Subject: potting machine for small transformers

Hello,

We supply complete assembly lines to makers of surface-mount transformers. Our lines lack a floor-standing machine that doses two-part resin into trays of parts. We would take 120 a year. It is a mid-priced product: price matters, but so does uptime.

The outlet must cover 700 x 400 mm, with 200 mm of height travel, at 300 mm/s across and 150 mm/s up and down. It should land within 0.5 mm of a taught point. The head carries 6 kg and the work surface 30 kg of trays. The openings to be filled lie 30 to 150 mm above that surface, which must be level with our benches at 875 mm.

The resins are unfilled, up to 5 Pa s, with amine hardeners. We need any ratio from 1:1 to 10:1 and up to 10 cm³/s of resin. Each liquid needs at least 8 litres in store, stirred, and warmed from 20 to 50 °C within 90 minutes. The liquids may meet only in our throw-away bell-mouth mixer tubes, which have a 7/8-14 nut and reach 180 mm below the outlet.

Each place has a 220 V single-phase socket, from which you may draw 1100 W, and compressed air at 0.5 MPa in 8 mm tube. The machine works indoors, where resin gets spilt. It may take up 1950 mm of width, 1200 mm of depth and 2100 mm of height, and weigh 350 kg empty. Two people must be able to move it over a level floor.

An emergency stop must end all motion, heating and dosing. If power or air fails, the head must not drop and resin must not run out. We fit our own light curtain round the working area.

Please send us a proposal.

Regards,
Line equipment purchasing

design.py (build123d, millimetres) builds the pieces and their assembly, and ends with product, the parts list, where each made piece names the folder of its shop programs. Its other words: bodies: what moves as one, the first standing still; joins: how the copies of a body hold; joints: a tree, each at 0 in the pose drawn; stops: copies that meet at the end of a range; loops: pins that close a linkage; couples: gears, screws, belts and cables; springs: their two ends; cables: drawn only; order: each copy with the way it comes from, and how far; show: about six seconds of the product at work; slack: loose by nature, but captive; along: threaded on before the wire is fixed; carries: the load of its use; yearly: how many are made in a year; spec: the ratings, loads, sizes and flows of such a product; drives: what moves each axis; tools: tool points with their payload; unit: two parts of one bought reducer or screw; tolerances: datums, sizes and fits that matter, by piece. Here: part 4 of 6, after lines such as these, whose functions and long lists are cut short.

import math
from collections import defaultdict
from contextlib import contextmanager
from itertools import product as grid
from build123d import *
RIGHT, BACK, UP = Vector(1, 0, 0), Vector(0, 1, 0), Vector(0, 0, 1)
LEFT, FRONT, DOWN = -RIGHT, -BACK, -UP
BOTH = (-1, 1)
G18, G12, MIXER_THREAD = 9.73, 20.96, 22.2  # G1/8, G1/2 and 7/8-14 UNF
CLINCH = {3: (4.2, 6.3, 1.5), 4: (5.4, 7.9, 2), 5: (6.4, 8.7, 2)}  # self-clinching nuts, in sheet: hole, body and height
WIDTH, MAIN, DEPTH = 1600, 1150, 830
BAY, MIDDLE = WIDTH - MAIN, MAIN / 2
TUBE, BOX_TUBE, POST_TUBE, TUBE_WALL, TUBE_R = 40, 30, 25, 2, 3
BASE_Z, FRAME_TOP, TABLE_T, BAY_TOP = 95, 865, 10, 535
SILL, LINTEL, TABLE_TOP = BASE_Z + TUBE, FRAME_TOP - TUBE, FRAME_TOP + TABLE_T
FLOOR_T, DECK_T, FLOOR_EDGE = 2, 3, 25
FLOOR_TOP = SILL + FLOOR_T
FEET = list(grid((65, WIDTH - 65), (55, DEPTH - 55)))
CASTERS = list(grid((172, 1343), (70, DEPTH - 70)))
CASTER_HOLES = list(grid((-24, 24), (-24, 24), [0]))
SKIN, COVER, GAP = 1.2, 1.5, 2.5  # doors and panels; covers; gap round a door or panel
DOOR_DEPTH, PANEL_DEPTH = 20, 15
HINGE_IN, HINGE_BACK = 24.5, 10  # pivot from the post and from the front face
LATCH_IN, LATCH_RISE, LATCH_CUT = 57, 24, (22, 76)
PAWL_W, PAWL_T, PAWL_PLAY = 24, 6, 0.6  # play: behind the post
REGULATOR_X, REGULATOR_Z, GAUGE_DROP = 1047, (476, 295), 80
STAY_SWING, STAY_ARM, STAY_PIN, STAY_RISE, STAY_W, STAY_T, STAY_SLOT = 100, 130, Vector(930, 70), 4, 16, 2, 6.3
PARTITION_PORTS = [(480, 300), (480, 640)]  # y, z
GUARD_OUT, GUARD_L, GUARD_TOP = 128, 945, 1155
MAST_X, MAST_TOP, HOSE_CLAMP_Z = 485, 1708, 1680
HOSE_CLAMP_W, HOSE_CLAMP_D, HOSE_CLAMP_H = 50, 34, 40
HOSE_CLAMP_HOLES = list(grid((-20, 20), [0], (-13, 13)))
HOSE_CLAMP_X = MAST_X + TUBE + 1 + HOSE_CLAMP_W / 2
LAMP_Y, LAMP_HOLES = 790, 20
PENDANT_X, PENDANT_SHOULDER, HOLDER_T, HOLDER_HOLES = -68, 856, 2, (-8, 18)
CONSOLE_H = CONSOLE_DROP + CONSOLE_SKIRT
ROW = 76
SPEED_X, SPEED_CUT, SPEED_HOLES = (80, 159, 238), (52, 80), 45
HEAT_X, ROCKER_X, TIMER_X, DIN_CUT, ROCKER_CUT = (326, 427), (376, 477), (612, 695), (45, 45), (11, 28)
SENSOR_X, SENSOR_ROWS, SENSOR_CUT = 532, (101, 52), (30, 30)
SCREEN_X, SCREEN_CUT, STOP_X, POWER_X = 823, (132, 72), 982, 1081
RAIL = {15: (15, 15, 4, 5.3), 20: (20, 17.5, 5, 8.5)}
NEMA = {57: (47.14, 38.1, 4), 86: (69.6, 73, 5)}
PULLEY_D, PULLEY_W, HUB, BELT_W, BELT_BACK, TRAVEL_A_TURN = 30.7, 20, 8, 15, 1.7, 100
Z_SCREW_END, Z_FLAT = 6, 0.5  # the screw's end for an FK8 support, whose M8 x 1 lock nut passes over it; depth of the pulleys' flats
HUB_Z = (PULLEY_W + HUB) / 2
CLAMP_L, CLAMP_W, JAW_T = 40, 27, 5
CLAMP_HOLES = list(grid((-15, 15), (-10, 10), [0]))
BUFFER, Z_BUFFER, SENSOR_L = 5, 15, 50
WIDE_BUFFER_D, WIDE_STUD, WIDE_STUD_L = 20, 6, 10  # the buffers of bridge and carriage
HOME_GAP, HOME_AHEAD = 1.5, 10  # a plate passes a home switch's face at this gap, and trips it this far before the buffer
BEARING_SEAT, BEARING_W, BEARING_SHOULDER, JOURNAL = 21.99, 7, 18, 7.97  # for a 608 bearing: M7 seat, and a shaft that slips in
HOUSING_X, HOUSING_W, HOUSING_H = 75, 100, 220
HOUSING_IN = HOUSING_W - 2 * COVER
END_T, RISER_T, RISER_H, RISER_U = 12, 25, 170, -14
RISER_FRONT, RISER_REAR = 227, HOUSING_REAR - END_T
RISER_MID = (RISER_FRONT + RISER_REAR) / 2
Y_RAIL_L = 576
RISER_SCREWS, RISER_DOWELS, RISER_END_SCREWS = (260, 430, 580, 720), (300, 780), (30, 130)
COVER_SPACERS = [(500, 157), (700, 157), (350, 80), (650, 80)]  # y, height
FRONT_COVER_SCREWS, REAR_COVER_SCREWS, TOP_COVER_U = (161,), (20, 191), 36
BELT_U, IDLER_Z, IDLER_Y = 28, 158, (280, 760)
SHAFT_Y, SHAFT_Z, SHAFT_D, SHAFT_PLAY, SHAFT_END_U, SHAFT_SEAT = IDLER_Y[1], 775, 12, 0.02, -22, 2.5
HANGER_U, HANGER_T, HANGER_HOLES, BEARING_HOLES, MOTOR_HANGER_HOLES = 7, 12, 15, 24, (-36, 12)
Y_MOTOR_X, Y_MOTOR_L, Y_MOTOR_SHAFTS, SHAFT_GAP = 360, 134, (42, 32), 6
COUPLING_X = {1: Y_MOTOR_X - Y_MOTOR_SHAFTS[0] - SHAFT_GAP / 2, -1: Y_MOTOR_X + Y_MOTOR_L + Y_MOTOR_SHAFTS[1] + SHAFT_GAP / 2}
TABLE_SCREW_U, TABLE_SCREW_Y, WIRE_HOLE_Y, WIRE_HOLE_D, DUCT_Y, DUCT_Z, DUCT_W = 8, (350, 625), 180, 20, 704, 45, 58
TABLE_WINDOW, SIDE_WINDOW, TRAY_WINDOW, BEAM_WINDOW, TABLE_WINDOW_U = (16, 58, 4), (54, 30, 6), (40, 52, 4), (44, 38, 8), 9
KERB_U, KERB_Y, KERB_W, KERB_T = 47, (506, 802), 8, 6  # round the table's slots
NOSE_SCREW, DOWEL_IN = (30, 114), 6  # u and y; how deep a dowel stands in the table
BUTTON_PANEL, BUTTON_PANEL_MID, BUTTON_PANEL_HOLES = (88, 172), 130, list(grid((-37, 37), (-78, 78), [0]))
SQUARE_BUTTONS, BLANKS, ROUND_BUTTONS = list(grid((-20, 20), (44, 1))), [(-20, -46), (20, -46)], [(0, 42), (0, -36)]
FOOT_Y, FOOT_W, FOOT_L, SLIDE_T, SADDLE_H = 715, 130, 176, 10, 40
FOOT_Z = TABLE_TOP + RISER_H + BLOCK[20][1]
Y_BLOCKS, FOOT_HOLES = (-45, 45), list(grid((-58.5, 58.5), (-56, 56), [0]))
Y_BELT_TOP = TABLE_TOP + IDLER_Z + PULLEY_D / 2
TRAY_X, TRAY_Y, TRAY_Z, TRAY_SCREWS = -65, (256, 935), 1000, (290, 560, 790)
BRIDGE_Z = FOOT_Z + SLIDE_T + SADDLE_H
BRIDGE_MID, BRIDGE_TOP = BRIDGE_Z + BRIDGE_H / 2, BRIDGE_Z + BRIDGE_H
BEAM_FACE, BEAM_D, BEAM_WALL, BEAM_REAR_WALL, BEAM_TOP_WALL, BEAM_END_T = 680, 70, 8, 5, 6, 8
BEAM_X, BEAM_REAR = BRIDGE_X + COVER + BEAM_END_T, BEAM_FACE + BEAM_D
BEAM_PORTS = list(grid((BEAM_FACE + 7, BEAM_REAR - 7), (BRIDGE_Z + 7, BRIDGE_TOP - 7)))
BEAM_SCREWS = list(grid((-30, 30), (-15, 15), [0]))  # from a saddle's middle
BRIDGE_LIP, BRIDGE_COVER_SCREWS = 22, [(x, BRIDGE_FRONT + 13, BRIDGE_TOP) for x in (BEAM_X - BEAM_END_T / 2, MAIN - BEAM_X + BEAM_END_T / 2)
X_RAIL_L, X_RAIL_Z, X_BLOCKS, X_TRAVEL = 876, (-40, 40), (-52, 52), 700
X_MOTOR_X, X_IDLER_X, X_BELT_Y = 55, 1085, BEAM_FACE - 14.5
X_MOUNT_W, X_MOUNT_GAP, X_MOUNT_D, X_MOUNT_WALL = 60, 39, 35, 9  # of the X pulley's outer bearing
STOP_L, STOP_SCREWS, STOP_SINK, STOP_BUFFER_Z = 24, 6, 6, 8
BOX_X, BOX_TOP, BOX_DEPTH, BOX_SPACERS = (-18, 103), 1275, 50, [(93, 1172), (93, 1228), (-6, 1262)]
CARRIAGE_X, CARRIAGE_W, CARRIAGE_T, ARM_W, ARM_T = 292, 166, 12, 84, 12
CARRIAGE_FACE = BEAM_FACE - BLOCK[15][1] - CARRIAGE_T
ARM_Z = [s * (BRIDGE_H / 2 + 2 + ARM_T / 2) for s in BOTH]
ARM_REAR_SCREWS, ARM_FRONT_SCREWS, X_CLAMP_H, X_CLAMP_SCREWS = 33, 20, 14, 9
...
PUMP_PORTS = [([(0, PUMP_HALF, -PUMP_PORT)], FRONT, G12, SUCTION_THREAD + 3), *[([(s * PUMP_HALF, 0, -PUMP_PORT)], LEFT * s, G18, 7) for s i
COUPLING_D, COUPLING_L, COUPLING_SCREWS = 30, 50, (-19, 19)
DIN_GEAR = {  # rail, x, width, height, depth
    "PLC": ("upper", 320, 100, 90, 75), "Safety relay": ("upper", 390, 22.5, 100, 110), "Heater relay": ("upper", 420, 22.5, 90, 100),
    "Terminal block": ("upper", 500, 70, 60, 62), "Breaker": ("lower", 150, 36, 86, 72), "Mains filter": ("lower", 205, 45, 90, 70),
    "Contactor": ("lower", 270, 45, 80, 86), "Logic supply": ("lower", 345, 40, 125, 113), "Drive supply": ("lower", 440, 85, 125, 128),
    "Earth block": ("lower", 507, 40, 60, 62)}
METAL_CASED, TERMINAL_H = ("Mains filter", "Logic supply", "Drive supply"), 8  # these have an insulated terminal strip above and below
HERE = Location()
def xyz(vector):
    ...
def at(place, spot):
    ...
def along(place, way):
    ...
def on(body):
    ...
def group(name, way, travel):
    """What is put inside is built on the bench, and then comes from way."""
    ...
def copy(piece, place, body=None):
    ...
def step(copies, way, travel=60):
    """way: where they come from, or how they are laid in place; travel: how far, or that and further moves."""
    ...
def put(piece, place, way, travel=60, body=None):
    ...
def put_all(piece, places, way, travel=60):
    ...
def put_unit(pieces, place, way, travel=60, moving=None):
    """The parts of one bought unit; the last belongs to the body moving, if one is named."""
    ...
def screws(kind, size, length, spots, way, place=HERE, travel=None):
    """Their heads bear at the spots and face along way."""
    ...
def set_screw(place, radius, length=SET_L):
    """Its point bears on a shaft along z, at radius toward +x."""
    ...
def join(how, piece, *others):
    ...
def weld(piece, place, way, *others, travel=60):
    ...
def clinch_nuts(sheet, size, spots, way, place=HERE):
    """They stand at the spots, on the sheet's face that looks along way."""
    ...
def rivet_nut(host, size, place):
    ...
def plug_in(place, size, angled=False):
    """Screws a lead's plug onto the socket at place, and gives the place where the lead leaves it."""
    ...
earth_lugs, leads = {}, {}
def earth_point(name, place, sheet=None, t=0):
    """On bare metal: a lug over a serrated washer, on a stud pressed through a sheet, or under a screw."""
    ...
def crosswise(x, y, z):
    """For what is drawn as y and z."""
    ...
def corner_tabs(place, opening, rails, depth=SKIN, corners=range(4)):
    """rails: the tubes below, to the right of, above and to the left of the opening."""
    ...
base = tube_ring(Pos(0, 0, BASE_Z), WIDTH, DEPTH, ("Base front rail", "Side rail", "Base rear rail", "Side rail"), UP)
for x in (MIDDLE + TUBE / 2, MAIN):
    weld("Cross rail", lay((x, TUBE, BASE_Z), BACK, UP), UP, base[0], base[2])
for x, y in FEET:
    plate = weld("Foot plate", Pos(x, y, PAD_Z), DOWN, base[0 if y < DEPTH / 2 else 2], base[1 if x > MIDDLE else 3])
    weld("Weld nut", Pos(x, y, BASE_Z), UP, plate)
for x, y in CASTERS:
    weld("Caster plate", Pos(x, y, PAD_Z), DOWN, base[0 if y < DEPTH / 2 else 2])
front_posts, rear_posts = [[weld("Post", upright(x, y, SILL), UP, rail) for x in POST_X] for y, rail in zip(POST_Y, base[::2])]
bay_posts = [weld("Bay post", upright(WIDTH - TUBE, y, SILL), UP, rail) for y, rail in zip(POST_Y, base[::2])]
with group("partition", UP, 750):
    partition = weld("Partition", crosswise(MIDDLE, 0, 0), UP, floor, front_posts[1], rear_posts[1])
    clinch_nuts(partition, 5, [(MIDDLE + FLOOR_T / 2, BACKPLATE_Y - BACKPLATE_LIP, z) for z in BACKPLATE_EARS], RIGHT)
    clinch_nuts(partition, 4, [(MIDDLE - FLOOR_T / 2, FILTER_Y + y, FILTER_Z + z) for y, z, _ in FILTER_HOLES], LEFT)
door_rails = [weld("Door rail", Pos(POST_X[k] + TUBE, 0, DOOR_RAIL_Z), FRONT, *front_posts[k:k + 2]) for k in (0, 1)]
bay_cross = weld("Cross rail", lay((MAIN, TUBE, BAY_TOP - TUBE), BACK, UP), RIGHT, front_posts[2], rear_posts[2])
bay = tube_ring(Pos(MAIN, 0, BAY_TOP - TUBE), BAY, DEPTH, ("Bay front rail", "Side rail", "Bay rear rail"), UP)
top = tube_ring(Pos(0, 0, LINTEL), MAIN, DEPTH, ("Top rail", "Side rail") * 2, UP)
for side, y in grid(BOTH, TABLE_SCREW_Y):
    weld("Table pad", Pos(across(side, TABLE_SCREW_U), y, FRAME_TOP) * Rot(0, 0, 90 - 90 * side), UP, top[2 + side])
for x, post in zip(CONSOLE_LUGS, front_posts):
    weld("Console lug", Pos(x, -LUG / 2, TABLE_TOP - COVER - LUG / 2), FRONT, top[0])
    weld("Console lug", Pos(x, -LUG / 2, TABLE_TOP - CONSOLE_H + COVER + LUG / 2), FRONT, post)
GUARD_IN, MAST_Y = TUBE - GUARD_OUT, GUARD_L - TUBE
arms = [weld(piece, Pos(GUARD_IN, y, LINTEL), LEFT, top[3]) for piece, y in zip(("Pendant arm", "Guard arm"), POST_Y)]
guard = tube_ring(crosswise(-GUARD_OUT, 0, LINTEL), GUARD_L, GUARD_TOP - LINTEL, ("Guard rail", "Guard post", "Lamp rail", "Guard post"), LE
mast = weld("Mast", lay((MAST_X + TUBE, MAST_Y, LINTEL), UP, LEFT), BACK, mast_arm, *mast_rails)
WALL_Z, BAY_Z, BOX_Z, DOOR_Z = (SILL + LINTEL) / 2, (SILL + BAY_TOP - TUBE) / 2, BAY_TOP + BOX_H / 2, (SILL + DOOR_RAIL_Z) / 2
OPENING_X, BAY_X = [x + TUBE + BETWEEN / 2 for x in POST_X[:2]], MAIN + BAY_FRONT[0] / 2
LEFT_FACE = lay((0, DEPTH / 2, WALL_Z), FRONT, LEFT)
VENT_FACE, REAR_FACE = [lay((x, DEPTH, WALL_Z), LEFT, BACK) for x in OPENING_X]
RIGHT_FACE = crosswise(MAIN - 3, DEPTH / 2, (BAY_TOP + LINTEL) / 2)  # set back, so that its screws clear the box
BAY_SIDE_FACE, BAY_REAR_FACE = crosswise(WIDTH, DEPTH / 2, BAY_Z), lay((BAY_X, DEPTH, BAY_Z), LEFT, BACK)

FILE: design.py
BOX_SIDE_FACE, BOX_REAR_FACE, BOX_LID_FACE = crosswise(WIDTH, BAY / 2, BOX_Z), lay((TANK_X, BAY, BOX_Z), LEFT, BACK), Pos(TANK_X, BAY / 2, TABLE_TOP)
DOORS = {name: (lay((x, 0, z), RIGHT, FRONT), opening, side) for name, x, z, opening, side in [
    ("left", OPENING_X[0], DOOR_Z, MAIN_DOOR, -1), ("middle", OPENING_X[1], DOOR_Z, MAIN_DOOR, 1),
    ("bay", BAY_X, BAY_Z, BAY_FRONT, 1), ("box", TANK_X, BOX_Z, BOX_SIDE, 1)]}


def door_stop(name, rails):
    face, opening, side = DOORS[name]
    corner_tabs(face, opening, rails, DOOR_DEPTH, [2 if side < 0 else 3])


corner_tabs(LEFT_FACE, LEFT_WALL, (base[3], front_posts[0], top[3], rear_posts[0]))
corner_tabs(VENT_FACE, REAR_WALL, (base[2], rear_posts[0], top[2], rear_posts[1]))
corner_tabs(REAR_FACE, REAR_WALL, (base[2], rear_posts[1], top[2], rear_posts[2]))
corner_tabs(RIGHT_FACE, RIGHT_WALL, (bay_cross, rear_posts[2], top[1], front_posts[2]))
corner_tabs(BAY_SIDE_FACE, BAY_SIDE, (base[1], bay_posts[1], bay[1], bay_posts[0]))
corner_tabs(BAY_REAR_FACE, BAY_FRONT, (base[2], rear_posts[2], bay[2], bay_posts[1]))
door_stop("left", (base[0], front_posts[1], door_rails[0], front_posts[0]))
door_stop("middle", (base[0], front_posts[2], door_rails[1], front_posts[1]))
door_stop("bay", (base[0], bay_posts[0], bay[0], front_posts[2]))

earth_point("frame", lay((MIDDLE - FLOOR_T / 2, *PARTITION_EARTH), FRONT, LEFT), partition, FLOOR_T)
put_all("Deck grommet", [Pos(x, y, BAY_TOP) for x, y in DECK_PORTS], "opened")
join("press", put("Mast cap", Pos(MAST_X + TUBE / 2, MAST_Y + TUBE / 2, MAST_TOP), UP), mast)
for x, y in CASTERS:
    put_unit(("Caster fork", "Caster wheel"), Pos(x, y, 0) * Rot(0, 0, 90), DOWN)
    screws("Cap", 6, 12, moved(CASTER_HOLES, x, y, PAD_Z - CASTER_T), DOWN)
for x, y in FEET:
    with group(f"foot {x} {y}", DOWN, 60):
        put("Foot", Pos(x, y, 0), UP)
        put("Nut M16", aim((x, y, PAD_Z), DOWN), UP)

# Doors
hinges, latches, regulators = {}, {}, []


def panel_part(pieces, place, holder, t=COVER, depth=BUTTON_DEPTH, moving=None):
    """Goes through a sheet from outside; holder, a nut or a clip, follows from inside."""
    out = along(place, UP)
    names = put_unit(pieces, place, out, depth + 5, moving)
    if holder.endswith("clip"):
        join("clamp", put(holder, place, -out, depth + 2), names[0])
    else:
        put(holder, place * aim((0, 0, -t), DOWN), -out, depth + 2)
    return names

def hang_door(name, sill, lintel):
    face, (w, h), side = DOORS[name]
    body, pivot = f"{name} door", face * Pos(side * (w / 2 - HINGE_IN), 0, -HINGE_BACK)
    for s, rail in zip(BOTH, (sill, lintel)):
        rivet_nut(rail, 5, pivot * aim((0, s * h / 2, 0), FRONT * s))
    put("Door washer", pivot * aim((0, -h / 2, 0), BACK), UP, 20)
    with on(body):
        with group(body, FRONT, 60):
            leaf = put(body.capitalize(), face, FRONT)
            if name == "middle":
                clinch_nuts(leaf, 5, [stay_pivot(0) + UP * (SILL + GAP + SKIN)], UP)
            if name == "box":
                reach, pawl_piece, spindle_place = BOX_TUBE, "Lock pawl", face * Pos(LOCK)
                parts = panel_part(("Lock case", "Lock plug"), spindle_place, "Panel nut 19", SKIN, moving="box latch")
            else:
                case = face * Pos(-side * (w / 2 - LATCH_IN), 0)
                reach, pawl_piece, spindle_place = TUBE, "Latch pawl", case * Pos(0, LATCH_RISE)
                parts = step([copy("Latch case", case), copy("Latch handle", spindle_place, f"{name} latch")], FRONT)
                join("clamp", put("Latch clip", case, BACK), parts[0])
            for z, use in zip(REGULATOR_Z, ("Valve", "Tank")) if name == "middle" else ():
                place = face * Pos(on_middle_door(z))
                put_unit((f"{use} regulator", f"{use} regulator knob"), place, BACK)
                put("Regulator nut", place, FRONT)
                panel_part((f"{use} gauge", f"{use} gauge dial"), place * Pos(0, -GAUGE_DROP), "Gauge clip")
                regulators.append(place.position)
    for s, piece in zip(BOTH, ("Shoulder screw", "Long shoulder screw")):
        put(piece, pivot * aim((0, s * h / 2, 0), FRONT * s), DOWN * s, (60, BACK * 900))
    with on(f"{name} latch"):
        inner_end = spindle_place * Pos(0, 0, -reach - PAWL_PLAY)
        put(pawl_piece, inner_end * Rot(0, 0, 90 + 90 * side), BACK, 10)
        put("Washer M4", inner_end * aim((0, 0, -PAWL_T), DOWN), BACK, 10)
        screws("Cap", 4, 8, [(0, 0, -PAWL_T - 0.8)], DOWN, inner_end)
    hinges[name], latches[name] = pivot.position, (spindle_place.position, parts)


for name, lintel in zip(("left", "middle", "bay"), (*door_rails, bay[0])):
    hang_door(name, base[0], lintel)
STAY = lay(stay_pivot(0) + UP * (FLOOR_TOP + STAY_RISE), STAY_PIN - stay_pivot(0), UP)
put("Stay washer", Pos(STAY_PIN + UP * FLOOR_TOP), UP, 10)
stay = put("Door stay", STAY, UP, 10, "stay")
put("Washer M6", STAY * Pos(0, 0, STAY_T), UP, 10, "middle door")
put("Washer M6", Pos(STAY_PIN + UP * (FLOOR_TOP + STAY_RISE + STAY_T)), UP, 10)
put("Short shoulder screw", Pos(stay_pivot(0) + UP * (SILL + GAP + SKIN + CLINCH[5][2])), UP, 12, "middle door")
stay_pin = put("Shoulder screw", Pos(STAY_PIN + UP * (FLOOR_TOP + STAY_RISE)), UP, 20)

# Backplate
PLATE_FACE = lay((0, BACKPLATE_Y, 0), RIGHT, FRONT)
with group("backplate", UP, 750):
    backplate = put("Backplate", HERE, UP)
    clinch_nuts(backplate, 4, [(x, z, -BACKPLATE_T) for x, z in BACKPLATE_NUTS], DOWN, PLATE_FACE)
    board = PLATE_FACE * Pos(BOARD_X, BOARD_Z, BOARD_RISE)
    join("press", backplate, *put_all("Standoff", [board * Pos(x, z, -BOARD_RISE - BACKPLATE_T) for x, z, _ in BOARD_HOLES], BACK))
    put("Interface board", board, FRONT)
    screws("Button", 3, 6, moved(BOARD_HOLES, z=BOARD_T), UP, board)
    put_all("Stepper driver", [PLATE_FACE * Pos(x, DRIVER_Z) for x in DRIVER_X], FRONT)
    screws("Button", 4, 8, [(x, DRIVER_Z + s * DRIVER_HOLES, 3) for x in DRIVER_X for s in BOTH], UP, PLATE_FACE)
    put("Motion controller", PLATE_FACE * Pos(CONTROLLER_X, DRIVER_Z), FRONT)
    screws("Button", 4, 8, moved(CONTROLLER_HOLES, CONTROLLER_X, DRIVER_Z, 3), UP, PLATE_FACE)
    din_rails = {name: put(f"{name.capitalize()} DIN rail", PLATE_FACE * Pos(x, z), FRONT) for name, (x, z, _) in DIN_RAILS.items()}
    screws("Button", 4, 6, [(x, z, 1) for x, z in din_screws()], UP, PLATE_FACE)
    for name, (rail, x, w, _, _) in DIN_GEAR.items():
        for k in range(2 if name == "Heater relay" else 1):
            place = PLATE_FACE * Pos(x + k * (w + 2.5), DIN_RAILS[rail][1])
            strips = [copy(f"{name} terminals", place * Rot(0, 0, turn)) for turn in (0, 180) if name in METAL_CASED]
            join("clamp", step([copy(name, place), *strips], FRONT)[0], din_rails[rail])
    earth_point("backplate", PLATE_FACE * Pos(BACKPLATE_EARTH), backplate, BACKPLATE_T)
screws("Cap", 5, 10, [(x, BACKPLATE_Y - BACKPLATE_LIP, FLOOR_TOP + BACKPLATE_T) for x in BACKPLATE_FEET], UP)
screws("Cap", 5, 10, [(MIDDLE - FLOOR_T / 2 - BACKPLATE_T, BACKPLATE_Y - BACKPLATE_LIP, z) for z in BACKPLATE_EARS], LEFT)
WET_FACE = crosswise(MIDDLE + FLOOR_T / 2, 0, 0)
put_all("Partition grommet", [WET_FACE * Pos(port) for port in PARTITION_PORTS], "opened")
put("Air filter", WET_FACE * Pos(FILTER_Y, FILTER_Z), RIGHT)
screws("Button", 4, 8, moved(FILTER_HOLES, FILTER_Y, FILTER_Z, 2), UP, WET_FACE)

# Pumps and tanks
LIQUIDS = dict(zip("AB", TANK_Y))
PUMP_Z, PUMP_SHAFT = FLOOR_TOP + PUMP_AXIS, 34
TANK_LID_Z = TANK_Z + LID_Z
pumps, stirrers, hose_ends = {}, {}, {}


def hose_end(use, place, piece="Hose end"):
    """Keeps the place where its hose begins."""
    put(piece, place, along(place, UP), 13)
    hose_ends[use] = place * Pos(0, 0, HOSE_END_L)


def hose_elbow(use, place):
    put("Hose elbow", place, along(place, UP), 10)
    hose_ends[use] = place * aim((ELBOW_L, 0, ELBOW_Z), RIGHT)


def air_elbow(use, place, thread=G18):
    put("Small air elbow" if thread == 5 else "Large air elbow", place, along(place, UP), 8)
    hose_ends[use] = place * aim((AIR_ELBOW[thread][3], 0, AIR_ELBOW[thread][2]), RIGHT)


for liquid, y in LIQUIDS.items():
    rotor, axis = f"pump {liquid}", lay((PUMP_X, y, PUMP_Z), FRONT, RIGHT)
    motor, pump = axis * Pos(0, 0, -PUMP_SPAN / 2), lay((PUMP_X + PUMP_SPAN / 2, y, PUMP_Z), FRONT, LEFT)
    with group(rotor, RIGHT, 400):
        put("Pump bracket", Pos(PUMP_X, y, FLOOR_TOP), UP)
        pumps[liquid] = put_unit(("Pump motor", "Pump motor shaft"), motor, LEFT, moving=rotor)
        screws("Cap", 4, 10, square(NEMA[57][0], PUMP_WALL), UP, motor)
        put("Coupling", axis, RIGHT, 80, rotor)
        put_unit(("Gear pump", "Gear pump shaft"), pump, RIGHT, moving=rotor)
        screws("Cap", 4, 10, square(NEMA[57][0], PUMP_WALL), UP, pump)
        with on(rotor):
            for z in COUPLING_SCREWS:
                set_screw(axis * Pos(0, 0, z), 5.5)
        inlet, outlet, gauge_port = [pump * aim(spots[0], -way) for spots, way, _, _ in PUMP_PORTS]
        hose_end(f"pump inlet {liquid}", inlet, "Suction hose end")
        hose_end(f"pump outlet {liquid}", outlet)
        put("Pressure sensor", gauge_port, FRONT, 10)
    screws("Cap", 5, 10, moved(PUMP_FEET, PUMP_X, y, FLOOR_TOP + PUMP_WALL), UP)
    leads[rotor], leads[f"pressure {liquid}"] = plug_in(motor * PUMP_SOCKET, 12), plug_in(gauge_port * PRESSURE_SOCKET, 8)

    tank, lid, paddle = Pos(TANK_X, y, TANK_Z), Pos(TANK_X, y, TANK_LID_Z), f"stirrer {liquid}"
    put_all("Tank washer", [tank * Pos(spot) for spot in ring(TANK_BOLTS, 4, 45, -TANK_RISE)], UP, 10)
    with group(f"tank {liquid}", UP, 60):
        bottom = put("Tank bottom", tank, UP)
        weld("Tank socket", tank, DOWN, bottom)
        shell = weld("Tank shell", tank * Pos(0, 0, TANK_BOTTOM_T), UP, bottom)
        weld("Tank ring", tank * Pos(0, 0, TANK_BOTTOM_T + TANK_H), UP, shell)
        join("glue", put("Tank heater", tank * Pos(0, 0, HEATER_Z), "wound"), shell)
        earth_point(f"tank {liquid}", tank * lay(TANK_EARTH + UP * TANK_BOTTOM_T, -TANK_EARTH, UP))
        put("Tank gasket", lid * Pos(0, 0, -GASKET_T), UP)
        with group(f"lid {liquid}", UP, 190):
            plate, mouth = put("Tank lid", lid, UP), lid * Pos(*FILLER, LID_T + FILLER_H + FILL_GASKET_T / 2)
            neck = weld("Fill neck", lid * Pos(*FILLER, LID_T), UP, plate)
            join("press", plate, put("Shaft seal", lid * Pos(0, 0, LID_T - STIRRER_PILOT_H - SEAL_W), UP))
            motor = lid * Pos(0, 0, LID_T) * Rot(180, 0, 0)
            stirrers[liquid] = put_unit(("Stirrer motor", "Stirrer motor shaft"), motor, UP, moving=paddle)
            put_all("Washer M4", [lid * Pos(spot) for spot in moved(STIRRER_HOLES, z=LID_T + GEARHEAD_L)], UP)
            screws("Cap", 4, 45, moved(STIRRER_HOLES, z=LID_T + GEARHEAD_L + 0.8), UP, lid)
            with on(paddle):
                hub = lid * Pos(0, 0, -GASKET_T)
                with group(f"paddle {liquid}", DOWN, 40):
                    shaft = put("Paddle shaft", hub, UP)
                    for way in (BACK, FRONT):
                        weld("Paddle blade", hub * lay(way * PADDLE_D / 2 + DOWN * PADDLE_L, way, way.cross(UP)), way, shaft)
                set_screw(hub * Pos(0, 0, -10), 3.5)
            earth_point(f"lid {liquid}", lid * lay((*LID_EARTH, LID_T), BACK, UP))
            earth_point(paddle, motor * STIRRER_EARTH)
            level = lid * aim(LID_PORTS["level"], DOWN)
            put("Level switch", level, DOWN, 25)
            leads[paddle], leads[f"level {liquid}"] = plug_in(motor * STIRRER_SOCKET, 12), plug_in(level * LEVEL_SOCKET, 8)
            put("Fill gasket", mouth * Pos(0, 0, -FILL_GASKET_T / 2), UP)
            cap = put("Fill cap", mouth * Pos(0, 0, FILL_GASKET_T / 2), UP)
            for piece, way in (("Fill clamp", RIGHT), ("Fill clamp jaw", LEFT)):
                join("clamp", put(piece, mouth, way), neck, cap)
            put("Safety valve", lid * Pos(*LID_PORTS["safety"], LID_T), UP)
            put("Back-pressure valve", lid * Pos(*LID_PORTS["return"], LID_T), UP)
            hose_elbow(f"return {liquid}", lid * Pos(*LID_PORTS["return"], LID_T + BACK_VALVE_L) * Rot(0, 0, 230))
            air = [lid * Pos(*LID_PORTS["air"], LID_T + k * BACK_VALVE_L) for k in range(3)]
            put("Vent valve", air[0], UP)
            put("Air check valve", air[1], UP)
            air_elbow(f"tank air {liquid}", air[2] * Rot(0, 0, 180))
        screws("Cap", 6, 20, moved(LID_BOLTS, z=LID_T), UP, lid)
    screws("Cap", 5, 12, ring(TANK_BOLTS, 4, 45, -TANK_RISE - DECK_T), DOWN, tank, (100, RIGHT * 400))
    valve = tank * lay((0, 0, -SOCKET_L), FRONT, DOWN)
    put_unit(("Ball valve", "Ball valve lever"), valve, DOWN, (60, RIGHT * 300))
    hose_end(f"tank outlet {liquid}", valve * Pos(0, 0, BALL_VALVE_L), "Suction hose end")

# Table, with the Y drive that hangs under it
SIDES, y_pulleys, y_shafts = {1: "left", -1: "right"}, {}, {}


def pulley(bore, place, seat, screw=SET_L):
    """seat: how far under the shaft's surface the set screw bears."""
    name = put(f"Pulley {bore}", place, along(place, DOWN), 80)
    set_screw(place * Pos(0, 0, HUB_Z), bore / 2 - seat, screw)
    return name


def shaft_unit(side, way, travel):
    end = lay((across(side, SHAFT_END_U), SHAFT_Y, SHAFT_Z), FRONT, RIGHT * side)
    with group(f"{SIDES[side]} shaft", way, travel):
        with on("y shaft"):
            y_shafts[side] = put(f"{SIDES[side].capitalize()} shaft", end, UP)
            y_pulleys[side] = pulley(SHAFT_D, end * Pos(0, 0, BELT_U - SHAFT_END_U), SHAFT_SEAT + 0.3, 8)
        put("Shaft hanger", crosswise(across(side, HANGER_U) - HANGER_T / 2, SHAFT_Y, SHAFT_Z), LEFT * side)
        bearing = lay((across(side, HANGER_U - HANGER_T / 2), SHAFT_Y, SHAFT_Z), FRONT, LEFT * side)
        put_unit(("Flange bearing", "Bearing collar"), bearing, LEFT * side, moving="y shaft")
        screws("Cap", 6, 16, [(0, s * BEARING_HOLES, FLANGE_T) for s in BOTH], UP, bearing)
        with on("y shaft"):
            set_screw(bearing * Pos(0, 0, COLLAR_Z), SHAFT_D / 2)
    screws("Cap", 6, 22, [(across(side, HANGER_U), SHAFT_Y + s * HANGER_HOLES, TABLE_TOP) for s in BOTH], UP)


def clamp_coupling(side):
    """Loosened, it lets the bridge be squared, and slides back along its half shaft to free the motor."""
    return put("Clamp coupling", lay((COUPLING_X[side], SHAFT_Y, SHAFT_Z), FRONT, RIGHT * side), LEFT, (28, DOWN * 60), "y shaft")


with group("table", UP, 260):
    put("Table", Pos(0, 0, TABLE_TOP), UP)
    for side in SIDES:
        x = across(side, RISER_U)
        dowels = put_all("Dowel", [Pos(x, y, TABLE_TOP - DOWEL_IN) for y in RISER_DOWELS], UP)
        join("press", "Table-1", *dowels)
        put("Riser", Pos(x, 0, TABLE_TOP), UP)
        screws("Cap", 8, 25, [(x, y, FRAME_TOP) for y in RISER_SCREWS], DOWN)
        put("Table grommet", Pos(across(side, 0), WIRE_HOLE_Y, TABLE_TOP), "opened")
        join("glue", put("Kerb", lay((across(side, 0), 0, TABLE_TOP + KERB_T / 2), RIGHT * side, UP * side), UP), "Table-1")
    put("Table edge guard", Pos(across(1, TABLE_WINDOW_U), DUCT_Y, TABLE_TOP), "opened")
    shaft_unit(-1, DOWN, 60)
    y_couplings = {-1: clamp_coupling(-1)}
screws("Cap", 8, 18, [(across(side, TABLE_SCREW_U), y, TABLE_TOP) for side in SIDES for y in TABLE_SCREW_Y], UP)
with group("y motor", LEFT, (28, DOWN * 100, BACK * 200)):
    motor = lay((Y_MOTOR_X, SHAFT_Y, SHAFT_Z), FRONT, LEFT)
    y_motor = put_unit(("Y motor", "Y motor shaft"), motor, RIGHT, moving="y shaft")
    put("Motor hanger", crosswise(Y_MOTOR_X - HANGER_T, SHAFT_Y, SHAFT_Z), LEFT)
    screws("Cap", 5, 20, square(NEMA[86][0], HANGER_T), UP, motor)
    y_couplings[1] = clamp_coupling(1)
screws("Countersunk", 6, 22, [(Y_MOTOR_X - HANGER_T / 2, SHAFT_Y + y, TABLE_TOP) for y in MOTOR_HANGER_HOLES], UP)
leads["y motor"], leads["y encoder"] = [plug_in(motor * place, size) for size, place in Y_SOCKETS.items()]
shaft_unit(1, LEFT, (25, DOWN * 100, FRONT * 40, LEFT * 350))
for side in SIDES:
    join("clamp", y_couplings[side], y_motor[1], y_shafts[side])


def guide(size, piece, place, length, blocks, body, screw_length):
    """A rail screwed down, and its blocks run on from the +x end; blocks: their places along it."""
    _, high, screw, sink = RAIL[size]
    put(piece, place, along(place, UP))
    screws("Cap", screw, screw_length, [(x, 0, high - sink) for x in row(length)], UP, place)
    for x in sorted(blocks):
        put(f"Guide block {size}", place * Pos(x, 0, 0), along(place, RIGHT), length / 2 - x + 50, body)


def idler(spacer, length, seat, screw_length, body):
    """seat: on the wall, with z toward the wheel."""
    way, wheel = along(seat, UP), seat * Pos(0, 0, length + PULLEY_W / 2 + 1)
    put(spacer, seat, way)
    name = put_unit(("Idler sleeve", "Idler"), wheel, way, moving=body)[1]
    screws("Cap", 8, screw_length, [(0, 0, PULLEY_W / 2 + 1)], UP, wheel)
    return name


def home_switch(place, behind, way, angled):
    """place: its face; behind: how far back the wall's face lies on which its nut is locked; way: UP if that looks the way it does, else DOWN."""
    put("Home switch", place, along(place, way), SENSOR_L)
    put("Nut M8x1", place * aim((0, 0, -behind), way), along(place, way), SENSOR_L)
    return plug_in(place * HOME_SOCKET, 8, angled)


# Y axis
y_idlers, y_clamps, y_belts, button_backs = {}, [], [], defaultdict(list)
for side, hand in SIDES.items():
    housing = Pos(across(side, 0), 0, TABLE_TOP)
    facing, inward = Rot(0, 0, 90 - 90 * side), RIGHT * side
    rail = lay((across(side, RISER_U), RISER_MID, TABLE_TOP + RISER_H), BACK, UP)
    guide(20, "Y rail", rail, Y_RAIL_L, [FOOT_Y + y - RISER_MID for y in Y_BLOCKS], "bridge", 20)
    for piece, y, out in zip(("Front end plate", "Rear end plate"), END_PLATE_Y, (FRONT, BACK)):
        put(piece, housing * Pos(0, y, 0) * facing, out)
        screws("Cap", 6, 25, [Vector(side * RISER_U, y, z) + out * END_T / 2 for z in RISER_END_SCREWS], out, housing)
        put("Wide buffer", housing * aim(Vector(0, y, STOP_HEIGHT) - out * END_T / 2, -out), -out, WIDE_STUD_L + 2)
    put("Tension nut", housing * lay((side * (RISER_U - RISER_T / 2), IDLER_Y[0], IDLER_Z), FRONT, -inward), -inward)
    for end, y, length in zip(("front", "rear"), IDLER_Y, (75, 60)):
        seat = housing * aim((side * (RISER_U + RISER_T / 2), y, IDLER_Z), inward)
        y_idlers[f"{hand} {end} idler"] = (idler("Y idler spacer", Y_SPACER, seat, length, f"{hand} {end} idler"), seat.position, side)
    screws("Cap", 5, 50, [(side * TENSION_U, RISER_FRONT - END_T, IDLER_Z)], FRONT, housing)
    with on("bridge"):
        slide = Pos(across(side, 0), FOOT_Y, FOOT_Z) * facing
        with group(f"{hand} slide", UP, 60):
            put("Slide plate", slide, UP)
            clamp = slide * Pos(BELT_U, 0, Y_BELT_TOP - FOOT_Z) * Rot(0, 0, 90)
            y_clamps.append(put("Y belt clamp", clamp, DOWN))
            put("Belt jaw", clamp, DOWN)
            screws("Cap", 3, 40, moved(CLAMP_HOLES, z=-JAW_T), DOWN, clamp)
        put_all("Washer M5", [slide * Pos(spot) for spot in moved(Y_BLOCK_HOLES, z=SLIDE_T)], UP)
        screws("Cap", 5, 16, moved(Y_BLOCK_HOLES, z=SLIDE_T + 1), UP, slide)
    y_belts.append(put("Y belt", Pos(across(side, BELT_U), 0, 0), "wound"))
    if hand == "left":
        with group("y home", BACK, (10, UP * 90)):
            put("Switch block", housing * Pos(BELT_U, RISER_FRONT, SWITCH_BLOCK_Z), UP)
            face = housing * lay((BELT_U, RISER_FRONT + BUFFER + HOME_AHEAD, Y_HOME_FACE), FRONT, UP)
            leads["y home"] = home_switch(face, Y_HOME_FACE - SWITCH_BLOCK_Z - SWITCH_BLOCK_T / 2, UP, True)
        screws("Cap", 4, 20, [(BELT_U + u, RISER_FRONT - END_T, SWITCH_BLOCK_Z) for u in SWITCH_BLOCK_SCREWS], FRONT, housing)
        put("End plate grommet", housing * aim((BELT_U, RISER_FRONT, Y_HOME_PORT_Z), BACK), "opened")
    for s in BOTH:
        face = RISER_U + s * RISER_T / 2
        put_all(f"Spacer {HOUSING_IN / 2 - s * face:.0f}", [housing * aim((side * face, y, z), inward * s) for y, z in COVER_SPACERS], inward * s, 60)
    with group(f"{hand} top cover", UP, 230):
        cover = put("Top cover", housing, UP)
        clinch_nuts(cover, 4, [(s * NOSE_SCREW[0], NOSE_SCREW[1], COVER) for s in BOTH], UP, housing)
        clinch_nuts(cover, 3, moved(BUTTON_PANEL_HOLES, z=-COVER), DOWN, housing * NOSE_FACE)
    screws("Button", 4, 8, list(grid((-TOP_COVER_U, TOP_COVER_U), END_PLATE_Y, [HOUSING_H])), UP, housing)
    screws("Cap", 4, 14, [(s * NOSE_SCREW[0], NOSE_SCREW[1], -TABLE_T) for s in BOTH], DOWN, housing, (70, FRONT * 200))
    nose = housing * NOSE_FACE
    with group(f"{hand} buttons", along(nose, UP), 50):
        put(f"{hand.capitalize()} button panel", nose, along(nose, UP))
        if hand == "left":
            buttons = [(("Square button", "Red square cap" if y > 20 else "Green square cap"), (x, y), "Panel nut 16") for x, y in SQUARE_BUTTONS]
            for spot in BLANKS:
                panel_part(("Blanking plug",), nose * Pos(*spot, COVER), "Panel nut 16", depth=10)
        else:
            buttons = [(("Round button", cap), spot, "Panel nut 22") for cap, spot in zip(("Green round cap", "Red round cap"), ROUND_BUTTONS)]
        for pieces, spot, nut in buttons:
            panel_part(pieces, nose * Pos(*spot, COVER), nut)
            button_backs[hand].append(nose * aim((*spot, COVER - BUTTON_DEPTH), DOWN))
    screws("Button", 3, 6, moved(BUTTON_PANEL_HOLES, z=COVER), UP, nose)
    for s in BOTH:
        sheet = housing * crosswise(s * (HOUSING_W - COVER) / 2 - COVER / 2, 0, 0)
        if hand == "left" and s < 0:
            with group("chain side cover", LEFT, 30):
                clinch_nuts(put("Chain side cover", sheet, LEFT), 3, [(y, TRAY_SCREW_Z - TABLE_TOP, COVER) for y in TRAY_SCREWS], UP, sheet)
                put("Side edge guard", sheet * Pos(DUCT_Y, DUCT_Z, COVER), "opened")
        else:
            put("Side cover", sheet, RIGHT * s, 30)
        screws("Button", 4, 8, [(s * HOUSING_W / 2, y, z) for y, z in SIDE_COVER_SCREWS], RIGHT * s, housing)

TRAY_TOP = TRAY_Z + COVER
CHAIN_SCREWS = [(along_chain, y, 0) for along_chain, y in CHAIN_HOLES]
with group("chain tray", LEFT, 20):
    tray = put("Chain tray", Pos(0, 0, TRAY_Z), UP)
    weld("Duct", Pos(0, DUCT_Y, TRAY_Z), DOWN, tray)
    weld("Chain hood", Pos(0, 0, TRAY_TOP), UP, tray)
    put("Tray edge guard", Pos(DUCT_MID, DUCT_Y, TRAY_TOP), "opened")
    put("Duct grommet", aim((DUCT_X, DUCT_Y, LAMP_PORT_Z), LEFT), "opened")
    y_run = lay((Y_CHAIN_X, Y_CHAIN_FIXED, TRAY_TOP), FRONT, UP)
    put("Y chain lower run", y_run, FRONT)
    put_all("Nut M3", [y_run * Pos(spot) for spot in moved(CHAIN_SCREWS, z=CHAIN_FLOOR)], BACK, 110)
    screws("Button", 3, 8, moved(CHAIN_SCREWS, z=-COVER), DOWN, y_run)
screws("Button", 3, 6, [(WALL_X - COVER, y, TRAY_SCREW_Z) for y in TRAY_SCREWS], LEFT)

# Bridge
SADDLE_Z = FOOT_Z + SLIDE_T

with on("bridge"):
    with group("beam", UP, 60):
        put("Beam", HERE, UP)
        for side in SIDES:
            put("Saddle", Pos(across(side, 0), FOOT_Y, SADDLE_Z), DOWN)
            screws("Cap", 6, 22, moved(BEAM_SCREWS, across(side, 0), FOOT_Y, SADDLE_Z + SADDLE_H / 2 + 6.5), DOWN)
        for z in X_RAIL_Z:
            rail = lay((MIDDLE, BEAM_FACE, BRIDGE_MID + z), LEFT, FRONT)
            guide(15, "X rail", rail, X_RAIL_L, [MIDDLE - CARRIAGE_X - x for x in X_BLOCKS], "carriage", 16)
    screws("Cap", 5, 40, [spot for side in SIDES for spot in moved(FOOT_HOLES, across(side, 0), FOOT_Y, BRIDGE_Z - 8)], UP, travel=200)
    motor = lay((X_MOTOR_X, BEAM_FACE + BEAM_WALL, BRIDGE_MID), RIGHT, FRONT)
    with group("x motor", BACK, 110):
        x_motor = put_unit(("X motor", "X motor shaft"), motor, BACK, moving="x rotor")
        with on("x rotor"):
            x_pulley = pulley(8, motor * Pos(0, 0, BEAM_FACE + BEAM_WALL - X_BELT_Y) * Rot(180, 0, 0), 0.5)
    mount = motor * Pos(0, 0, BEAM_WALL)
    with group("x bearing", FRONT, 50):
        seat = put("X bearing mount", mount, FRONT)
        outer_ring, inner_ring = put_unit(("Bearing outer ring", "Bearing inner ring"), mount * Pos(0, 0, X_MOUNT_D - BEARING_W), FRONT, moving="x rotor")
        join("press", outer_ring, seat)
    join("glue", inner_ring, x_motor[1])  # retaining compound; the mount is tightened on the shaft before the belt is drawn
    screws("Cap", 4, 50, square(NEMA[57][0], X_MOUNT_D), UP, mount)
    face = lay((X_HOME_X, CARRIAGE_FACE + CARRIAGE_T + HOME_GAP, BRIDGE_MID), UP, FRONT)
    leads["x home"] = home_switch(face, BEAM_FACE - face.position.Y, UP, True)
    put("Beam hatch plug", aim((X_HOME_X, BEAM_REAR, BRIDGE_MID), BACK), "opened")
    put("Beam edge guard", Pos(*X_CHAIN_PORT, BRIDGE_TOP), "opened")
    put("Tension nut", lay((X_IDLER_X, BEAM_FACE + BEAM_WALL, BRIDGE_MID), RIGHT, BACK), RIGHT, 70)
    x_idler = idler("X idler spacer", X_SPACER, aim((X_IDLER_X, BEAM_FACE, BRIDGE_MID), FRONT), 45, "x idler")
    x_buffers, STOP_Y = [], BEAM_FACE + WIDE_BUFFER_D / 2 - STOP_D
    for x, inward in zip(X_STOP_X, (RIGHT, LEFT)):
        put("X stop", Pos(x, BEAM_FACE, X_STOP_Z), FRONT)
        screws("Cap", 4, 50, [(x + s * STOP_SCREWS, BEAM_FACE - STOP_D + STOP_SINK, X_STOP_Z) for s in BOTH], FRONT)
        x_buffers.append(put("Wide buffer", aim(Vector(x, STOP_Y, X_STOP_Z + STOP_BUFFER_Z) + inward * STOP_L / 2, inward), inward, WIDE_STUD_L + 2))
    for side in SIDES:
        outside = MIDDLE - side * (MIDDLE - BEAM_X + BEAM_END_T)
        put("Beam end", crosswise(outside - (BEAM_END_T if side < 0 else 0), 0, 0), LEFT * side, 20)
        screws("Cap", 5, 18, [(outside, y, z) for y, z in BEAM_PORTS], LEFT * side)
    screws("Cap", 5, 45, [(MAIN - BEAM_X + BEAM_END_T, X_TENSION_Y, BRIDGE_MID)], RIGHT)
    with on("carriage"):
        carriage = Pos(CARRIAGE_X, CARRIAGE_FACE, BRIDGE_MID)
        with group("carriage", FRONT, 60):
            put("Carriage plate", carriage, UP)
            put_all("Carriage arm", [Pos(CARRIAGE_X, Z_BACK, BRIDGE_MID + z) for z in ARM_Z], FRONT)
            screws("Cap", 5, 25, list(grid((-ARM_REAR_SCREWS, ARM_REAR_SCREWS), [CARRIAGE_T], ARM_Z)), BACK, carriage)
            clamp = Pos(CARRIAGE_X, X_BELT_Y, BRIDGE_MID + PULLEY_D / 2)
            x_clamp = put("X belt clamp", clamp, BACK)
            screws("Cap", 4, 16, moved(X_CLAMP_HOLES, y=4.5), FRONT, carriage)
            put("Belt jaw", clamp, DOWN)
            screws("Cap", 3, 12, moved(CLAMP_HOLES, z=-JAW_T), DOWN, clamp)
        screws("Cap", 4, 12, moved(X_BLOCK_HOLES, y=4.5), FRONT, carriage)
    put("X belt", Pos(0, X_BELT_Y, BRIDGE_MID), "wound")
    with group("motor box plate", UP, 130):
        clinch_nuts(put("Motor box plate", HERE, BACK), 4, [(x, BEAM_REAR, z) for x, z in BOX_SPACERS[2:]], FRONT)
    put_all("Spacer 50", [aim((x, BEAM_REAR + 2, z), BACK) for x, z in BOX_SPACERS], BACK, 10)
    leads["x motor"], leads["x encoder"] = [plug_in(motor * place, size, size == 12) for size, place in X_SOCKETS.items()]
    y_run = lay((Y_CHAIN_X, Y_CHAIN_END, TRAY_TOP + CHAIN_RISE), FRONT, UP)
    put("Y chain upper run", y_run, FRONT)
    put_all("Nut M3", [y_run * aim(spot, DOWN) for spot in moved(CHAIN_SCREWS, z=LINK_H - CHAIN_FLOOR)], DOWN, 30)
    screws("Button", 3, 8, moved(CHAIN_SCREWS, z=LINK_H + 2), UP, y_run)
    put("Motor box", lay(BOX_MID, LEFT, BACK), BACK)
    screws("Button", 4, 8, [(x, BOX_MID.Y, z) for x, z in BOX_SPACERS], BACK)
    x_run = Pos(X_CHAIN_FIXED, X_CHAIN_Y, BRIDGE_TOP)
    put("X chain lower run", x_run, UP)
    screws("Button", 3, 8, moved(CHAIN_SCREWS, z=CHAIN_FLOOR), UP, x_run)

# Z axis and head
Z_UNIT = Pos(CARRIAGE_X, 0, 0)
VALVE = Pos(CARRIAGE_X, VALVE_Y, VALVE_Z)
SOLENOID = Pos(CARRIAGE_X + SOLENOID_X, SLIDER_FACE + SLIDER_T - SOLENOID_T / 2, SOLENOID_Z)
Z_MOTOR_Y, Z_DECK_TOP, SLIDER_BACK = Z_SCREW_Y + Z_CENTRES, Z_DECK + Z_PLATE, SLIDER_FACE + SLIDER_T
CYLINDER_Z = BODY_H + SPACER_H
VALVE_TOP = CYLINDER_Z + CYLINDER_H + CAP_GASKET_T + VALVE_CAP_H
HANDS = dict(zip("AB", BOTH))
needle_parts, needle_springs = {}, []


def leaning(degrees):
    """Upward, and so far toward the front."""
    return UP.rotate(Axis.X, degrees)


def cover_screws(spots):
    for s in BOTH:
        screws("Button", 3, 6, [(s * Z_W / 2, y, z) for y, z in spots], RIGHT * s, Z_UNIT)


with on("carriage"):
    put("Z base", Z_UNIT, FRONT)
    screws("Cap", 5, 16, moved(Z_ARM_SCREWS, y=5.5), FRONT, Z_UNIT)
    for x in Z_RAIL_X:
        guide(15, "Z rail", Z_UNIT * lay((x, Z_FACE, Z_RAIL_MID), UP, FRONT), Z_RAIL_L, [SLIDER_MID - Z_RAIL_MID], "head", 18)
    with group("z bottom", FRONT, 80):
        plate = put("Z bottom plate", Z_UNIT, UP)
        outer_ring, inner_ring = put_unit(("Bearing outer ring", "Bearing inner ring"), Z_UNIT * Pos(0, Z_SCREW_Y, Z_BEARING_Z), UP, moving="z screw")
        join("press", outer_ring, plate)
        z_buffers = [put("Long buffer", Z_UNIT * Pos(Z_STOP_X, SLIDER_Y, Z_BOTTOM + Z_PLATE), UP)]
    screws("Cap", 5, 20, z_end_screws(Z_BOTTOM), DOWN, Z_UNIT)
    with on("head"):
        put("Z slider", Z_UNIT, FRONT)
        screws("Cap", 4, 12, moved(Z_BLOCK_HOLES, y=4.5), FRONT, Z_UNIT)
        put("Nut bracket", Z_UNIT * Pos(0, 0, SLIDER_TOP), UP)
        nut = Z_UNIT * Pos(0, Z_SCREW_Y, SLIDER_TOP + NUT_BRACKET_T)
        screws("Cap", 4, 20, [(s * NUT_BRACKET_SCREWS, SLIDER_Y - Z_SCREW_Y, 0) for s in BOTH], UP, nut)
        ball_screw, ball_nut = step([copy("Ball screw", Z_UNIT * Pos(0, Z_SCREW_Y, 0), "z screw"), copy("Ball nut", nut)], UP, 350)
        join("glue", inner_ring, ball_screw)  # retaining compound, which sets after the upper support has placed the screw
        screws("Cap", 4, 20, moved(NUT_HOLES, z=10), UP, nut)
    with group("z top", UP, 110):
        put("Z top plate", Z_UNIT, UP)
        motor = Z_UNIT * Pos(0, Z_MOTOR_Y, Z_DECK_TOP + Z_MOTOR_RISE)
        put("Z motor mount", Z_UNIT * Pos(0, Z_MOTOR_Y, Z_DECK_TOP), UP)
        put_all("Thick washer", [motor * Pos(spot) for spot in moved(Z_MOUNT_HOLES, z=Z_MOUNT_WALL)], UP)
        screws("Cap", 4, 22, moved(Z_MOUNT_HOLES, z=Z_MOUNT_WALL + 1.6), UP, motor)
        z_motor = put_unit(("Z motor", "Z motor shaft"), motor, DOWN, moving="z rotor")
        screws("Cap", 4, 12, square(NEMA[57][0], Z_MOUNT_WALL), UP, motor)
        leads["z motor"], leads["brake"] = [plug_in(motor * place, size, True) for size, place in Z_SOCKETS.items()]
        put("Spacer 32", Z_UNIT * aim((Z_STOP_X, SLIDER_Y, Z_DECK), DOWN), DOWN)
        z_buffers.append(put("Buffer", Z_UNIT * aim((Z_STOP_X, SLIDER_Y, SLIDER_TOP + BUFFER), DOWN), DOWN))
    screws("Cap", 5, 20, z_end_screws(Z_DECK_TOP), UP, Z_UNIT)
    support = Z_UNIT * Pos(0, Z_SCREW_Y, Z_DECK_TOP)
    put_unit(("Screw support", "Support nut"), support, UP, moving="z screw")
    screws("Cap", 3, 16, moved(SUPPORT_HOLES, z=SUPPORT_T), UP, support)
    z_pulleys = []
    for body, piece, y, bore in (("z screw", "Z screw pulley", Z_SCREW_Y, Z_SCREW_END), ("z rotor", "Z pulley", Z_MOTOR_Y, 8)):
        with on(body):
            z_pulleys.append(put(piece, Z_UNIT * Pos(0, y, Z_PULLEY_Z), UP))
            set_screw(Z_UNIT * Pos(0, y, Z_PULLEY_Z), bore / 2 - Z_FLAT)
    put("Z belt", Z_UNIT * Pos(0, 0, Z_PULLEY_Z), "wound")
    leads["z home"] = home_switch(Z_UNIT * aim((Z_HOME_X, SLIDER_BACK + HOME_GAP, Z_HOME_Z), FRONT), Z_BACK - SLIDER_BACK - HOME_GAP, DOWN, False)
    put_all("Spacer 40", [Z_UNIT * Pos(x, y, Z_DECK_TOP) for x, y in PILLARS], UP)
    put("Z cover", Z_UNIT, FRONT)
    cover_screws(Z_COVER_SCREWS)
    with on("head"):
        put_all("Cheek", [Z_UNIT * Pos(s * CHEEK_X, 0, 0) for s in BOTH], FRONT)
        put("Solenoid bracket", Z_UNIT * lay((0, SLIDER_BACK + 3, 0), RIGHT, FRONT), LEFT, 90)
        screws("Cap", 4, 22, [(-CHEEK_X, SLIDER_BACK + 3, z) for z in CHEEK_SCREWS[:2]], BACK, Z_UNIT)
        screws("Cap", 4, 20, [(CHEEK_X, SLIDER_BACK, z) for z in CHEEK_SCREWS[:2]], BACK, Z_UNIT)
        with group("solenoid", FRONT, 40):
            put_unit(("Solenoid valve", "Solenoid coil", "Coil plug"), SOLENOID, UP)
            for use, z, lean in zip(("open", "shut"), OUTPUTS, (50, 0)):
                air_elbow(f"solenoid {use}", SOLENOID * lay((-SOLENOID_W / 2, 0, z), leaning(lean), LEFT))
            air_elbow("solenoid supply", SOLENOID * lay((SOLENOID_W / 2, 0, 0), BACK, RIGHT))
            put_all("Silencer", [SOLENOID * aim((SOLENOID_W / 2, 0, z), RIGHT) for z in EXHAUSTS], RIGHT)
        screws("Cap", 3, 25, [(x, -SOLENOID_T / 2, z) for x, z in SOLENOID_HOLES], FRONT, SOLENOID)
        with group("valve", FRONT, 60):
            put("Valve body", VALVE, UP)
            put_all("Outlet O-ring", [VALVE * Pos(spot) for spot in outlet_seals(OUTLET_IN + OUTLET_GLAND[1] / 2)], DOWN)
            put("Outlet", VALVE, DOWN)
            screws("Button", 3, 10, OUTLET_SCREWS, DOWN, VALVE, 30)
            put_all("Needle O-ring", [VALVE * Pos(spot) for spot in needles(BODY_H - GLAND_H / 2)], UP)
            with group("valve spacer", UP, 30):
                spacer = put("Valve spacer", VALVE * Pos(0, 0, BODY_H), UP)
                join("press", spacer, *put_all("Valve dowel", [VALVE * Pos(spot) for spot in moved(VALVE_DOWELS, z=BODY_H - VALVE_DOWEL_OUT)], UP))
            put_all("Needle O-ring", [VALVE * Pos(spot) for spot in needles(CYLINDER_Z + GLAND_H / 2)], UP)
            put("Valve cylinder", VALVE * Pos(0, 0, CYLINDER_Z), UP)
            for liquid, s in HANDS.items():
                bore = VALVE * Pos(s * NEEDLE_X, 0, 0)
                with on(f"needle {liquid}"), group(f"needle {liquid}", UP, 70):
                    needle_parts[liquid] = [put("Needle", bore, UP), put("Piston", bore * Pos(0, 0, PISTON_Z), UP)]
                    put("Piston O-ring", bore * Pos(0, 0, PISTON_Z + PISTON_H / 2), "opened")
                foot, head = [xyz(at(bore, (0, 0, PISTON_Z + PISTON_H + z))) for z in (0, SPRING_FITTED)]
                needle_springs.append({"copy": put("Needle spring", Pos(*foot), UP), "from": [f"needle {liquid}", foot], "to": ["head", head]})
            put("Cap gasket", VALVE * Pos(0, 0, CYLINDER_Z + CYLINDER_H), UP)
            put("Valve cap", VALVE * Pos(0, 0, VALVE_TOP - VALVE_CAP_H), UP)
            screws("Cap", 4, 65, moved(VALVE_TIES, z=VALVE_TOP), UP, VALVE)
            put_all("Seal nut", [VALVE * Pos(spot) for spot in needles(VALVE_TOP)], UP)
            stroke_screws = screws("Cap", 5, 20, needles(PISTON_Z + PISTON_H + PISTON_BOSS[1] + STROKE + 20), UP, VALVE)
            for liquid, s in HANDS.items():
                hose_elbow(f"valve {liquid}", VALVE * lay((s * VALVE_W / 2, 0, PORT_Z), leaning(40), RIGHT * s))
                for use, z, lean in zip(("open", "shut"), AIR_PORTS, (45, 0)):
                    air_elbow(f"{use} {liquid}", VALVE * lay((s * VALVE_W / 2, 0, CYLINDER_Z + z), leaning(lean), RIGHT * s), 5)
            put("Head plate", Z_UNIT, BACK)
            screws("Cap", 4, 16, [(s * VALVE_MOUNT[0], VALVE_D / 2 + HEAD_T, VALVE_MOUNT[1]) for s in BOTH], BACK, VALVE)
        screws("Cap", 4, 14, list(grid((-CHEEK_X, CHEEK_X), [HEAD_FACE + 4.5], HEAD_SCREWS[:3])), FRONT, Z_UNIT)
    with group("z hood", UP, 400):
        clinch_nuts(put("Z hood", Z_UNIT, UP), 3, [(x, HOOD_REAR - COVER, z) for x, z in SHELF_SCREWS], FRONT, Z_UNIT)
    cover_screws(HOOD_SCREWS[::2])
    CABLE_CLIP = Z_UNIT * lay((-Z_W / 2, *HOOD_SCREWS[1]), BACK, LEFT)
    put("Cable clip", CABLE_CLIP, LEFT, 20)
    screws("Button", 3, 8, [(0, 0, 1.5)], UP, CABLE_CLIP)
    screws("Button", 3, 6, [(Z_W / 2, *HOOD_SCREWS[1])], RIGHT, Z_UNIT)
    put("Hood grommet", Z_UNIT * aim((HOOD_PORT[0], HOOD_REAR, HOOD_PORT[1]), BACK), "opened")
    x_run = Pos(X_CHAIN_END, X_CHAIN_Y, X_CHAIN_SHELF)
    with group("chain shelf", BACK, 60):
        clinch_nuts(put("Chain shelf", Z_UNIT, BACK), 3, moved(CHAIN_SCREWS, z=-2), DOWN, x_run)
    screws("Button", 3, 6, [(x, HOOD_REAR + 2, z) for x, z in SHELF_SCREWS], BACK, Z_UNIT)
    put("X chain upper run", x_run, BACK)
    screws("Button", 3, 8, moved(CHAIN_SCREWS, z=CHAIN_FLOOR), UP, x_run)
    tees = {liquid: Z_UNIT * Pos(s * TEE_X, TEE_Y, Z_TOP) for liquid, s in HANDS.items()}
    with group("z cap", UP, 30):
        put("Z cap", Z_UNIT * Pos(0, 0, Z_TOP), UP)
        for tee in tees.values():
            put("Tee block", tee, UP)
            screws("Cap", 4, 8, [(0, y, -CAP_T) for y in TEE_SCREWS], DOWN, tee)
    screws("Button", 4, 8, [(x, y, Z_TOP) for x, y in PILLARS], UP, Z_UNIT)
    for liquid, tee in tees.items():
        hose_end(f"tee front {liquid}", tee * aim((0, -31, 15), FRONT))
        feed, back = [tee * Pos(0, y, TEE_H) for y in TEE_PORTS]
        put("Return valve", back, UP, 10)
        air_elbow(f"pilot {liquid}", back * lay(PILOT_PORT, LEFT, BACK), 5)
        hose_end(f"tee feed {liquid}", feed)
        hose_end(f"tee return {liquid}", back * Pos(0, 0, RETURN_VALVE_L))

with on("bridge"):
    put("Bridge cover", HERE, RIGHT, MAIN)
    screws("Button", 4, 8, BRIDGE_COVER_SCREWS, UP)

# On the guard and the mast
HOSE_CLAMP = Pos(HOSE_CLAMP_X, GUARD_L, HOSE_CLAMP_Z)
for z in (-12, 12):
    rivet_nut(mast, 5, aim((MAST_X + TUBE / 2, GUARD_L, HOSE_CLAMP_Z + z), BACK))
put("Hose clamp plate", HOSE_CLAMP, BACK)
screws("Cap", 5, 18, [(MAST_X + TUBE / 2 - HOSE_CLAMP_X, 8, z) for z in (-12, 12)], BACK, HOSE_CLAMP)
put("Hose liner", HOSE_CLAMP, FRONT)
put("Hose clamp", HOSE_CLAMP, FRONT)
screws("Cap", 4, 40, moved(HOSE_CLAMP_HOLES, y=-HOSE_CLAMP_D), FRONT, HOSE_CLAMP)
LAMP = Pos(TUBE / 2 - GUARD_OUT, LAMP_Y, GUARD_TOP)
put("Lamp grommet", LAMP * aim((0, 0, -TUBE), DOWN), "opened")
for s in BOTH:
    rivet_nut(guard[2], 4, LAMP * Pos(0, s * LAMP_HOLES))
tiers = [LAMP * Pos(0, 0, LAMP_BODY + k * LAMP_TIER) for k in range(4)]
step([copy(piece, place) for piece, place in zip(("Lamp base", "Green tier", "Amber tier", "Red tier", "Lamp cap"), (LAMP, *tiers))], UP)
screws("Cap", 4, 16, [(0, s * LAMP_HOLES, 8) for s in BOTH], UP, LAMP, (28, LEFT * 60))
PENDANT = Pos(PENDANT_X, 0, PENDANT_SHOULDER)
for x in HOLDER_HOLES:
    rivet_nut(arms[0], 4, aim((PENDANT_X + x, 0, LINTEL + TUBE / 2), FRONT))
holder = put("Pendant holder", PENDANT, FRONT)
screws("Button", 4, 12, [(PENDANT_X + x, -HOLDER_T, LINTEL + TUBE / 2) for x in HOLDER_HOLES], FRONT)
pendant = put_unit(("Pendant", "Pendant keys", "Pendant screen", "Pendant bumper", "Pendant plug"), PENDANT, UP, 140)
join("rests", pendant[0], holder)

# Console
CONSOLE_NORMAL, console_backs = along(CONSOLE_FACE, UP), defaultdict(list)


def instrument(pieces, x, holder, depth, up=ROW):
    panel_part(pieces, CONSOLE_FACE * Pos(x, up), holder, depth=depth)
    console_backs[pieces[0]].append(CONSOLE_FACE * aim((x, up, -depth), DOWN))


with group("console", FRONT, 60):
    console = put("Console", Pos(0, 0, TABLE_TOP), UP)
    for x in (0, MAIN - COVER):
        weld("Console end", crosswise(x, 0, TABLE_TOP), BACK, console, travel=120)
    earth_point("console", Pos(*CONSOLE_EARTH, TABLE_TOP - CONSOLE_H + COVER), console, COVER)
    for x in SPEED_X:
        place = CONSOLE_FACE * Pos(x, ROW)
        clinch_nuts(console, 3, [(0, s * SPEED_HOLES, -COVER) for s in BOTH], DOWN, place)
        step([copy("Speed controller", place), copy("Speed knob", place * Pos(0, KNOB_UP))], CONSOLE_NORMAL, SPEED_DEPTH + 5)
        screws("Button", 3, 8, [(0, s * SPEED_HOLES, 4) for s in BOTH], UP, place)
        console_backs["Speed controller"].append(place * aim((0, 15, -SPEED_DEPTH), DOWN))
    for x in HEAT_X:
        instrument(("Temperature controller", "Temperature display"), x, "Instrument clip", INSTRUMENT_DEPTH)
    for x in TIMER_X:
        instrument(("Timer", "Timer display"), x, "Instrument clip", INSTRUMENT_DEPTH)
    for x in ROCKER_X:
        instrument(("Heater switch", "Heater rocker"), x, "Rocker clip", SHALLOW)
    for up in SENSOR_ROWS:
        instrument(("Pressure switch", "Pressure display"), SENSOR_X, "Pressure switch clip", SHALLOW, up)
    instrument(("Touch screen", "Touch glass"), SCREEN_X, "Screen clip", SHALLOW)
    instrument(("Square button", "Red square cap"), POWER_X, "Panel nut 16", BUTTON_DEPTH)
    put("Stop shroud", CONSOLE_FACE * Pos(STOP_X, ROW), CONSOLE_NORMAL)
    panel_part(("Stop button", "Stop mushroom"), CONSOLE_FACE * Pos(STOP_X, ROW, SHROUD_T), "Panel nut 22", COVER + SHROUD_T)
    console_backs["Stop button"].append(CONSOLE_FACE * aim((STOP_X, ROW, SHROUD_T - BUTTON_DEPTH), DOWN))
screws("Button", 4, 12, moved(CONSOLE_SCREWS, z=TABLE_TOP), UP)
screws("Button", 4, 12, moved(CONSOLE_SCREWS, z=TABLE_TOP - CONSOLE_H), DOWN)


# The box over tank A, and the panels

def screw_panel(face, opening):
    screws("Button", 4, 8, panel_holes(*opening), UP, face)


def fit_panel(piece, face, opening):
    put(piece, face, along(face, UP), 30)
    screw_panel(face, opening)


fit_panel("Right panel", RIGHT_FACE, RIGHT_WALL)
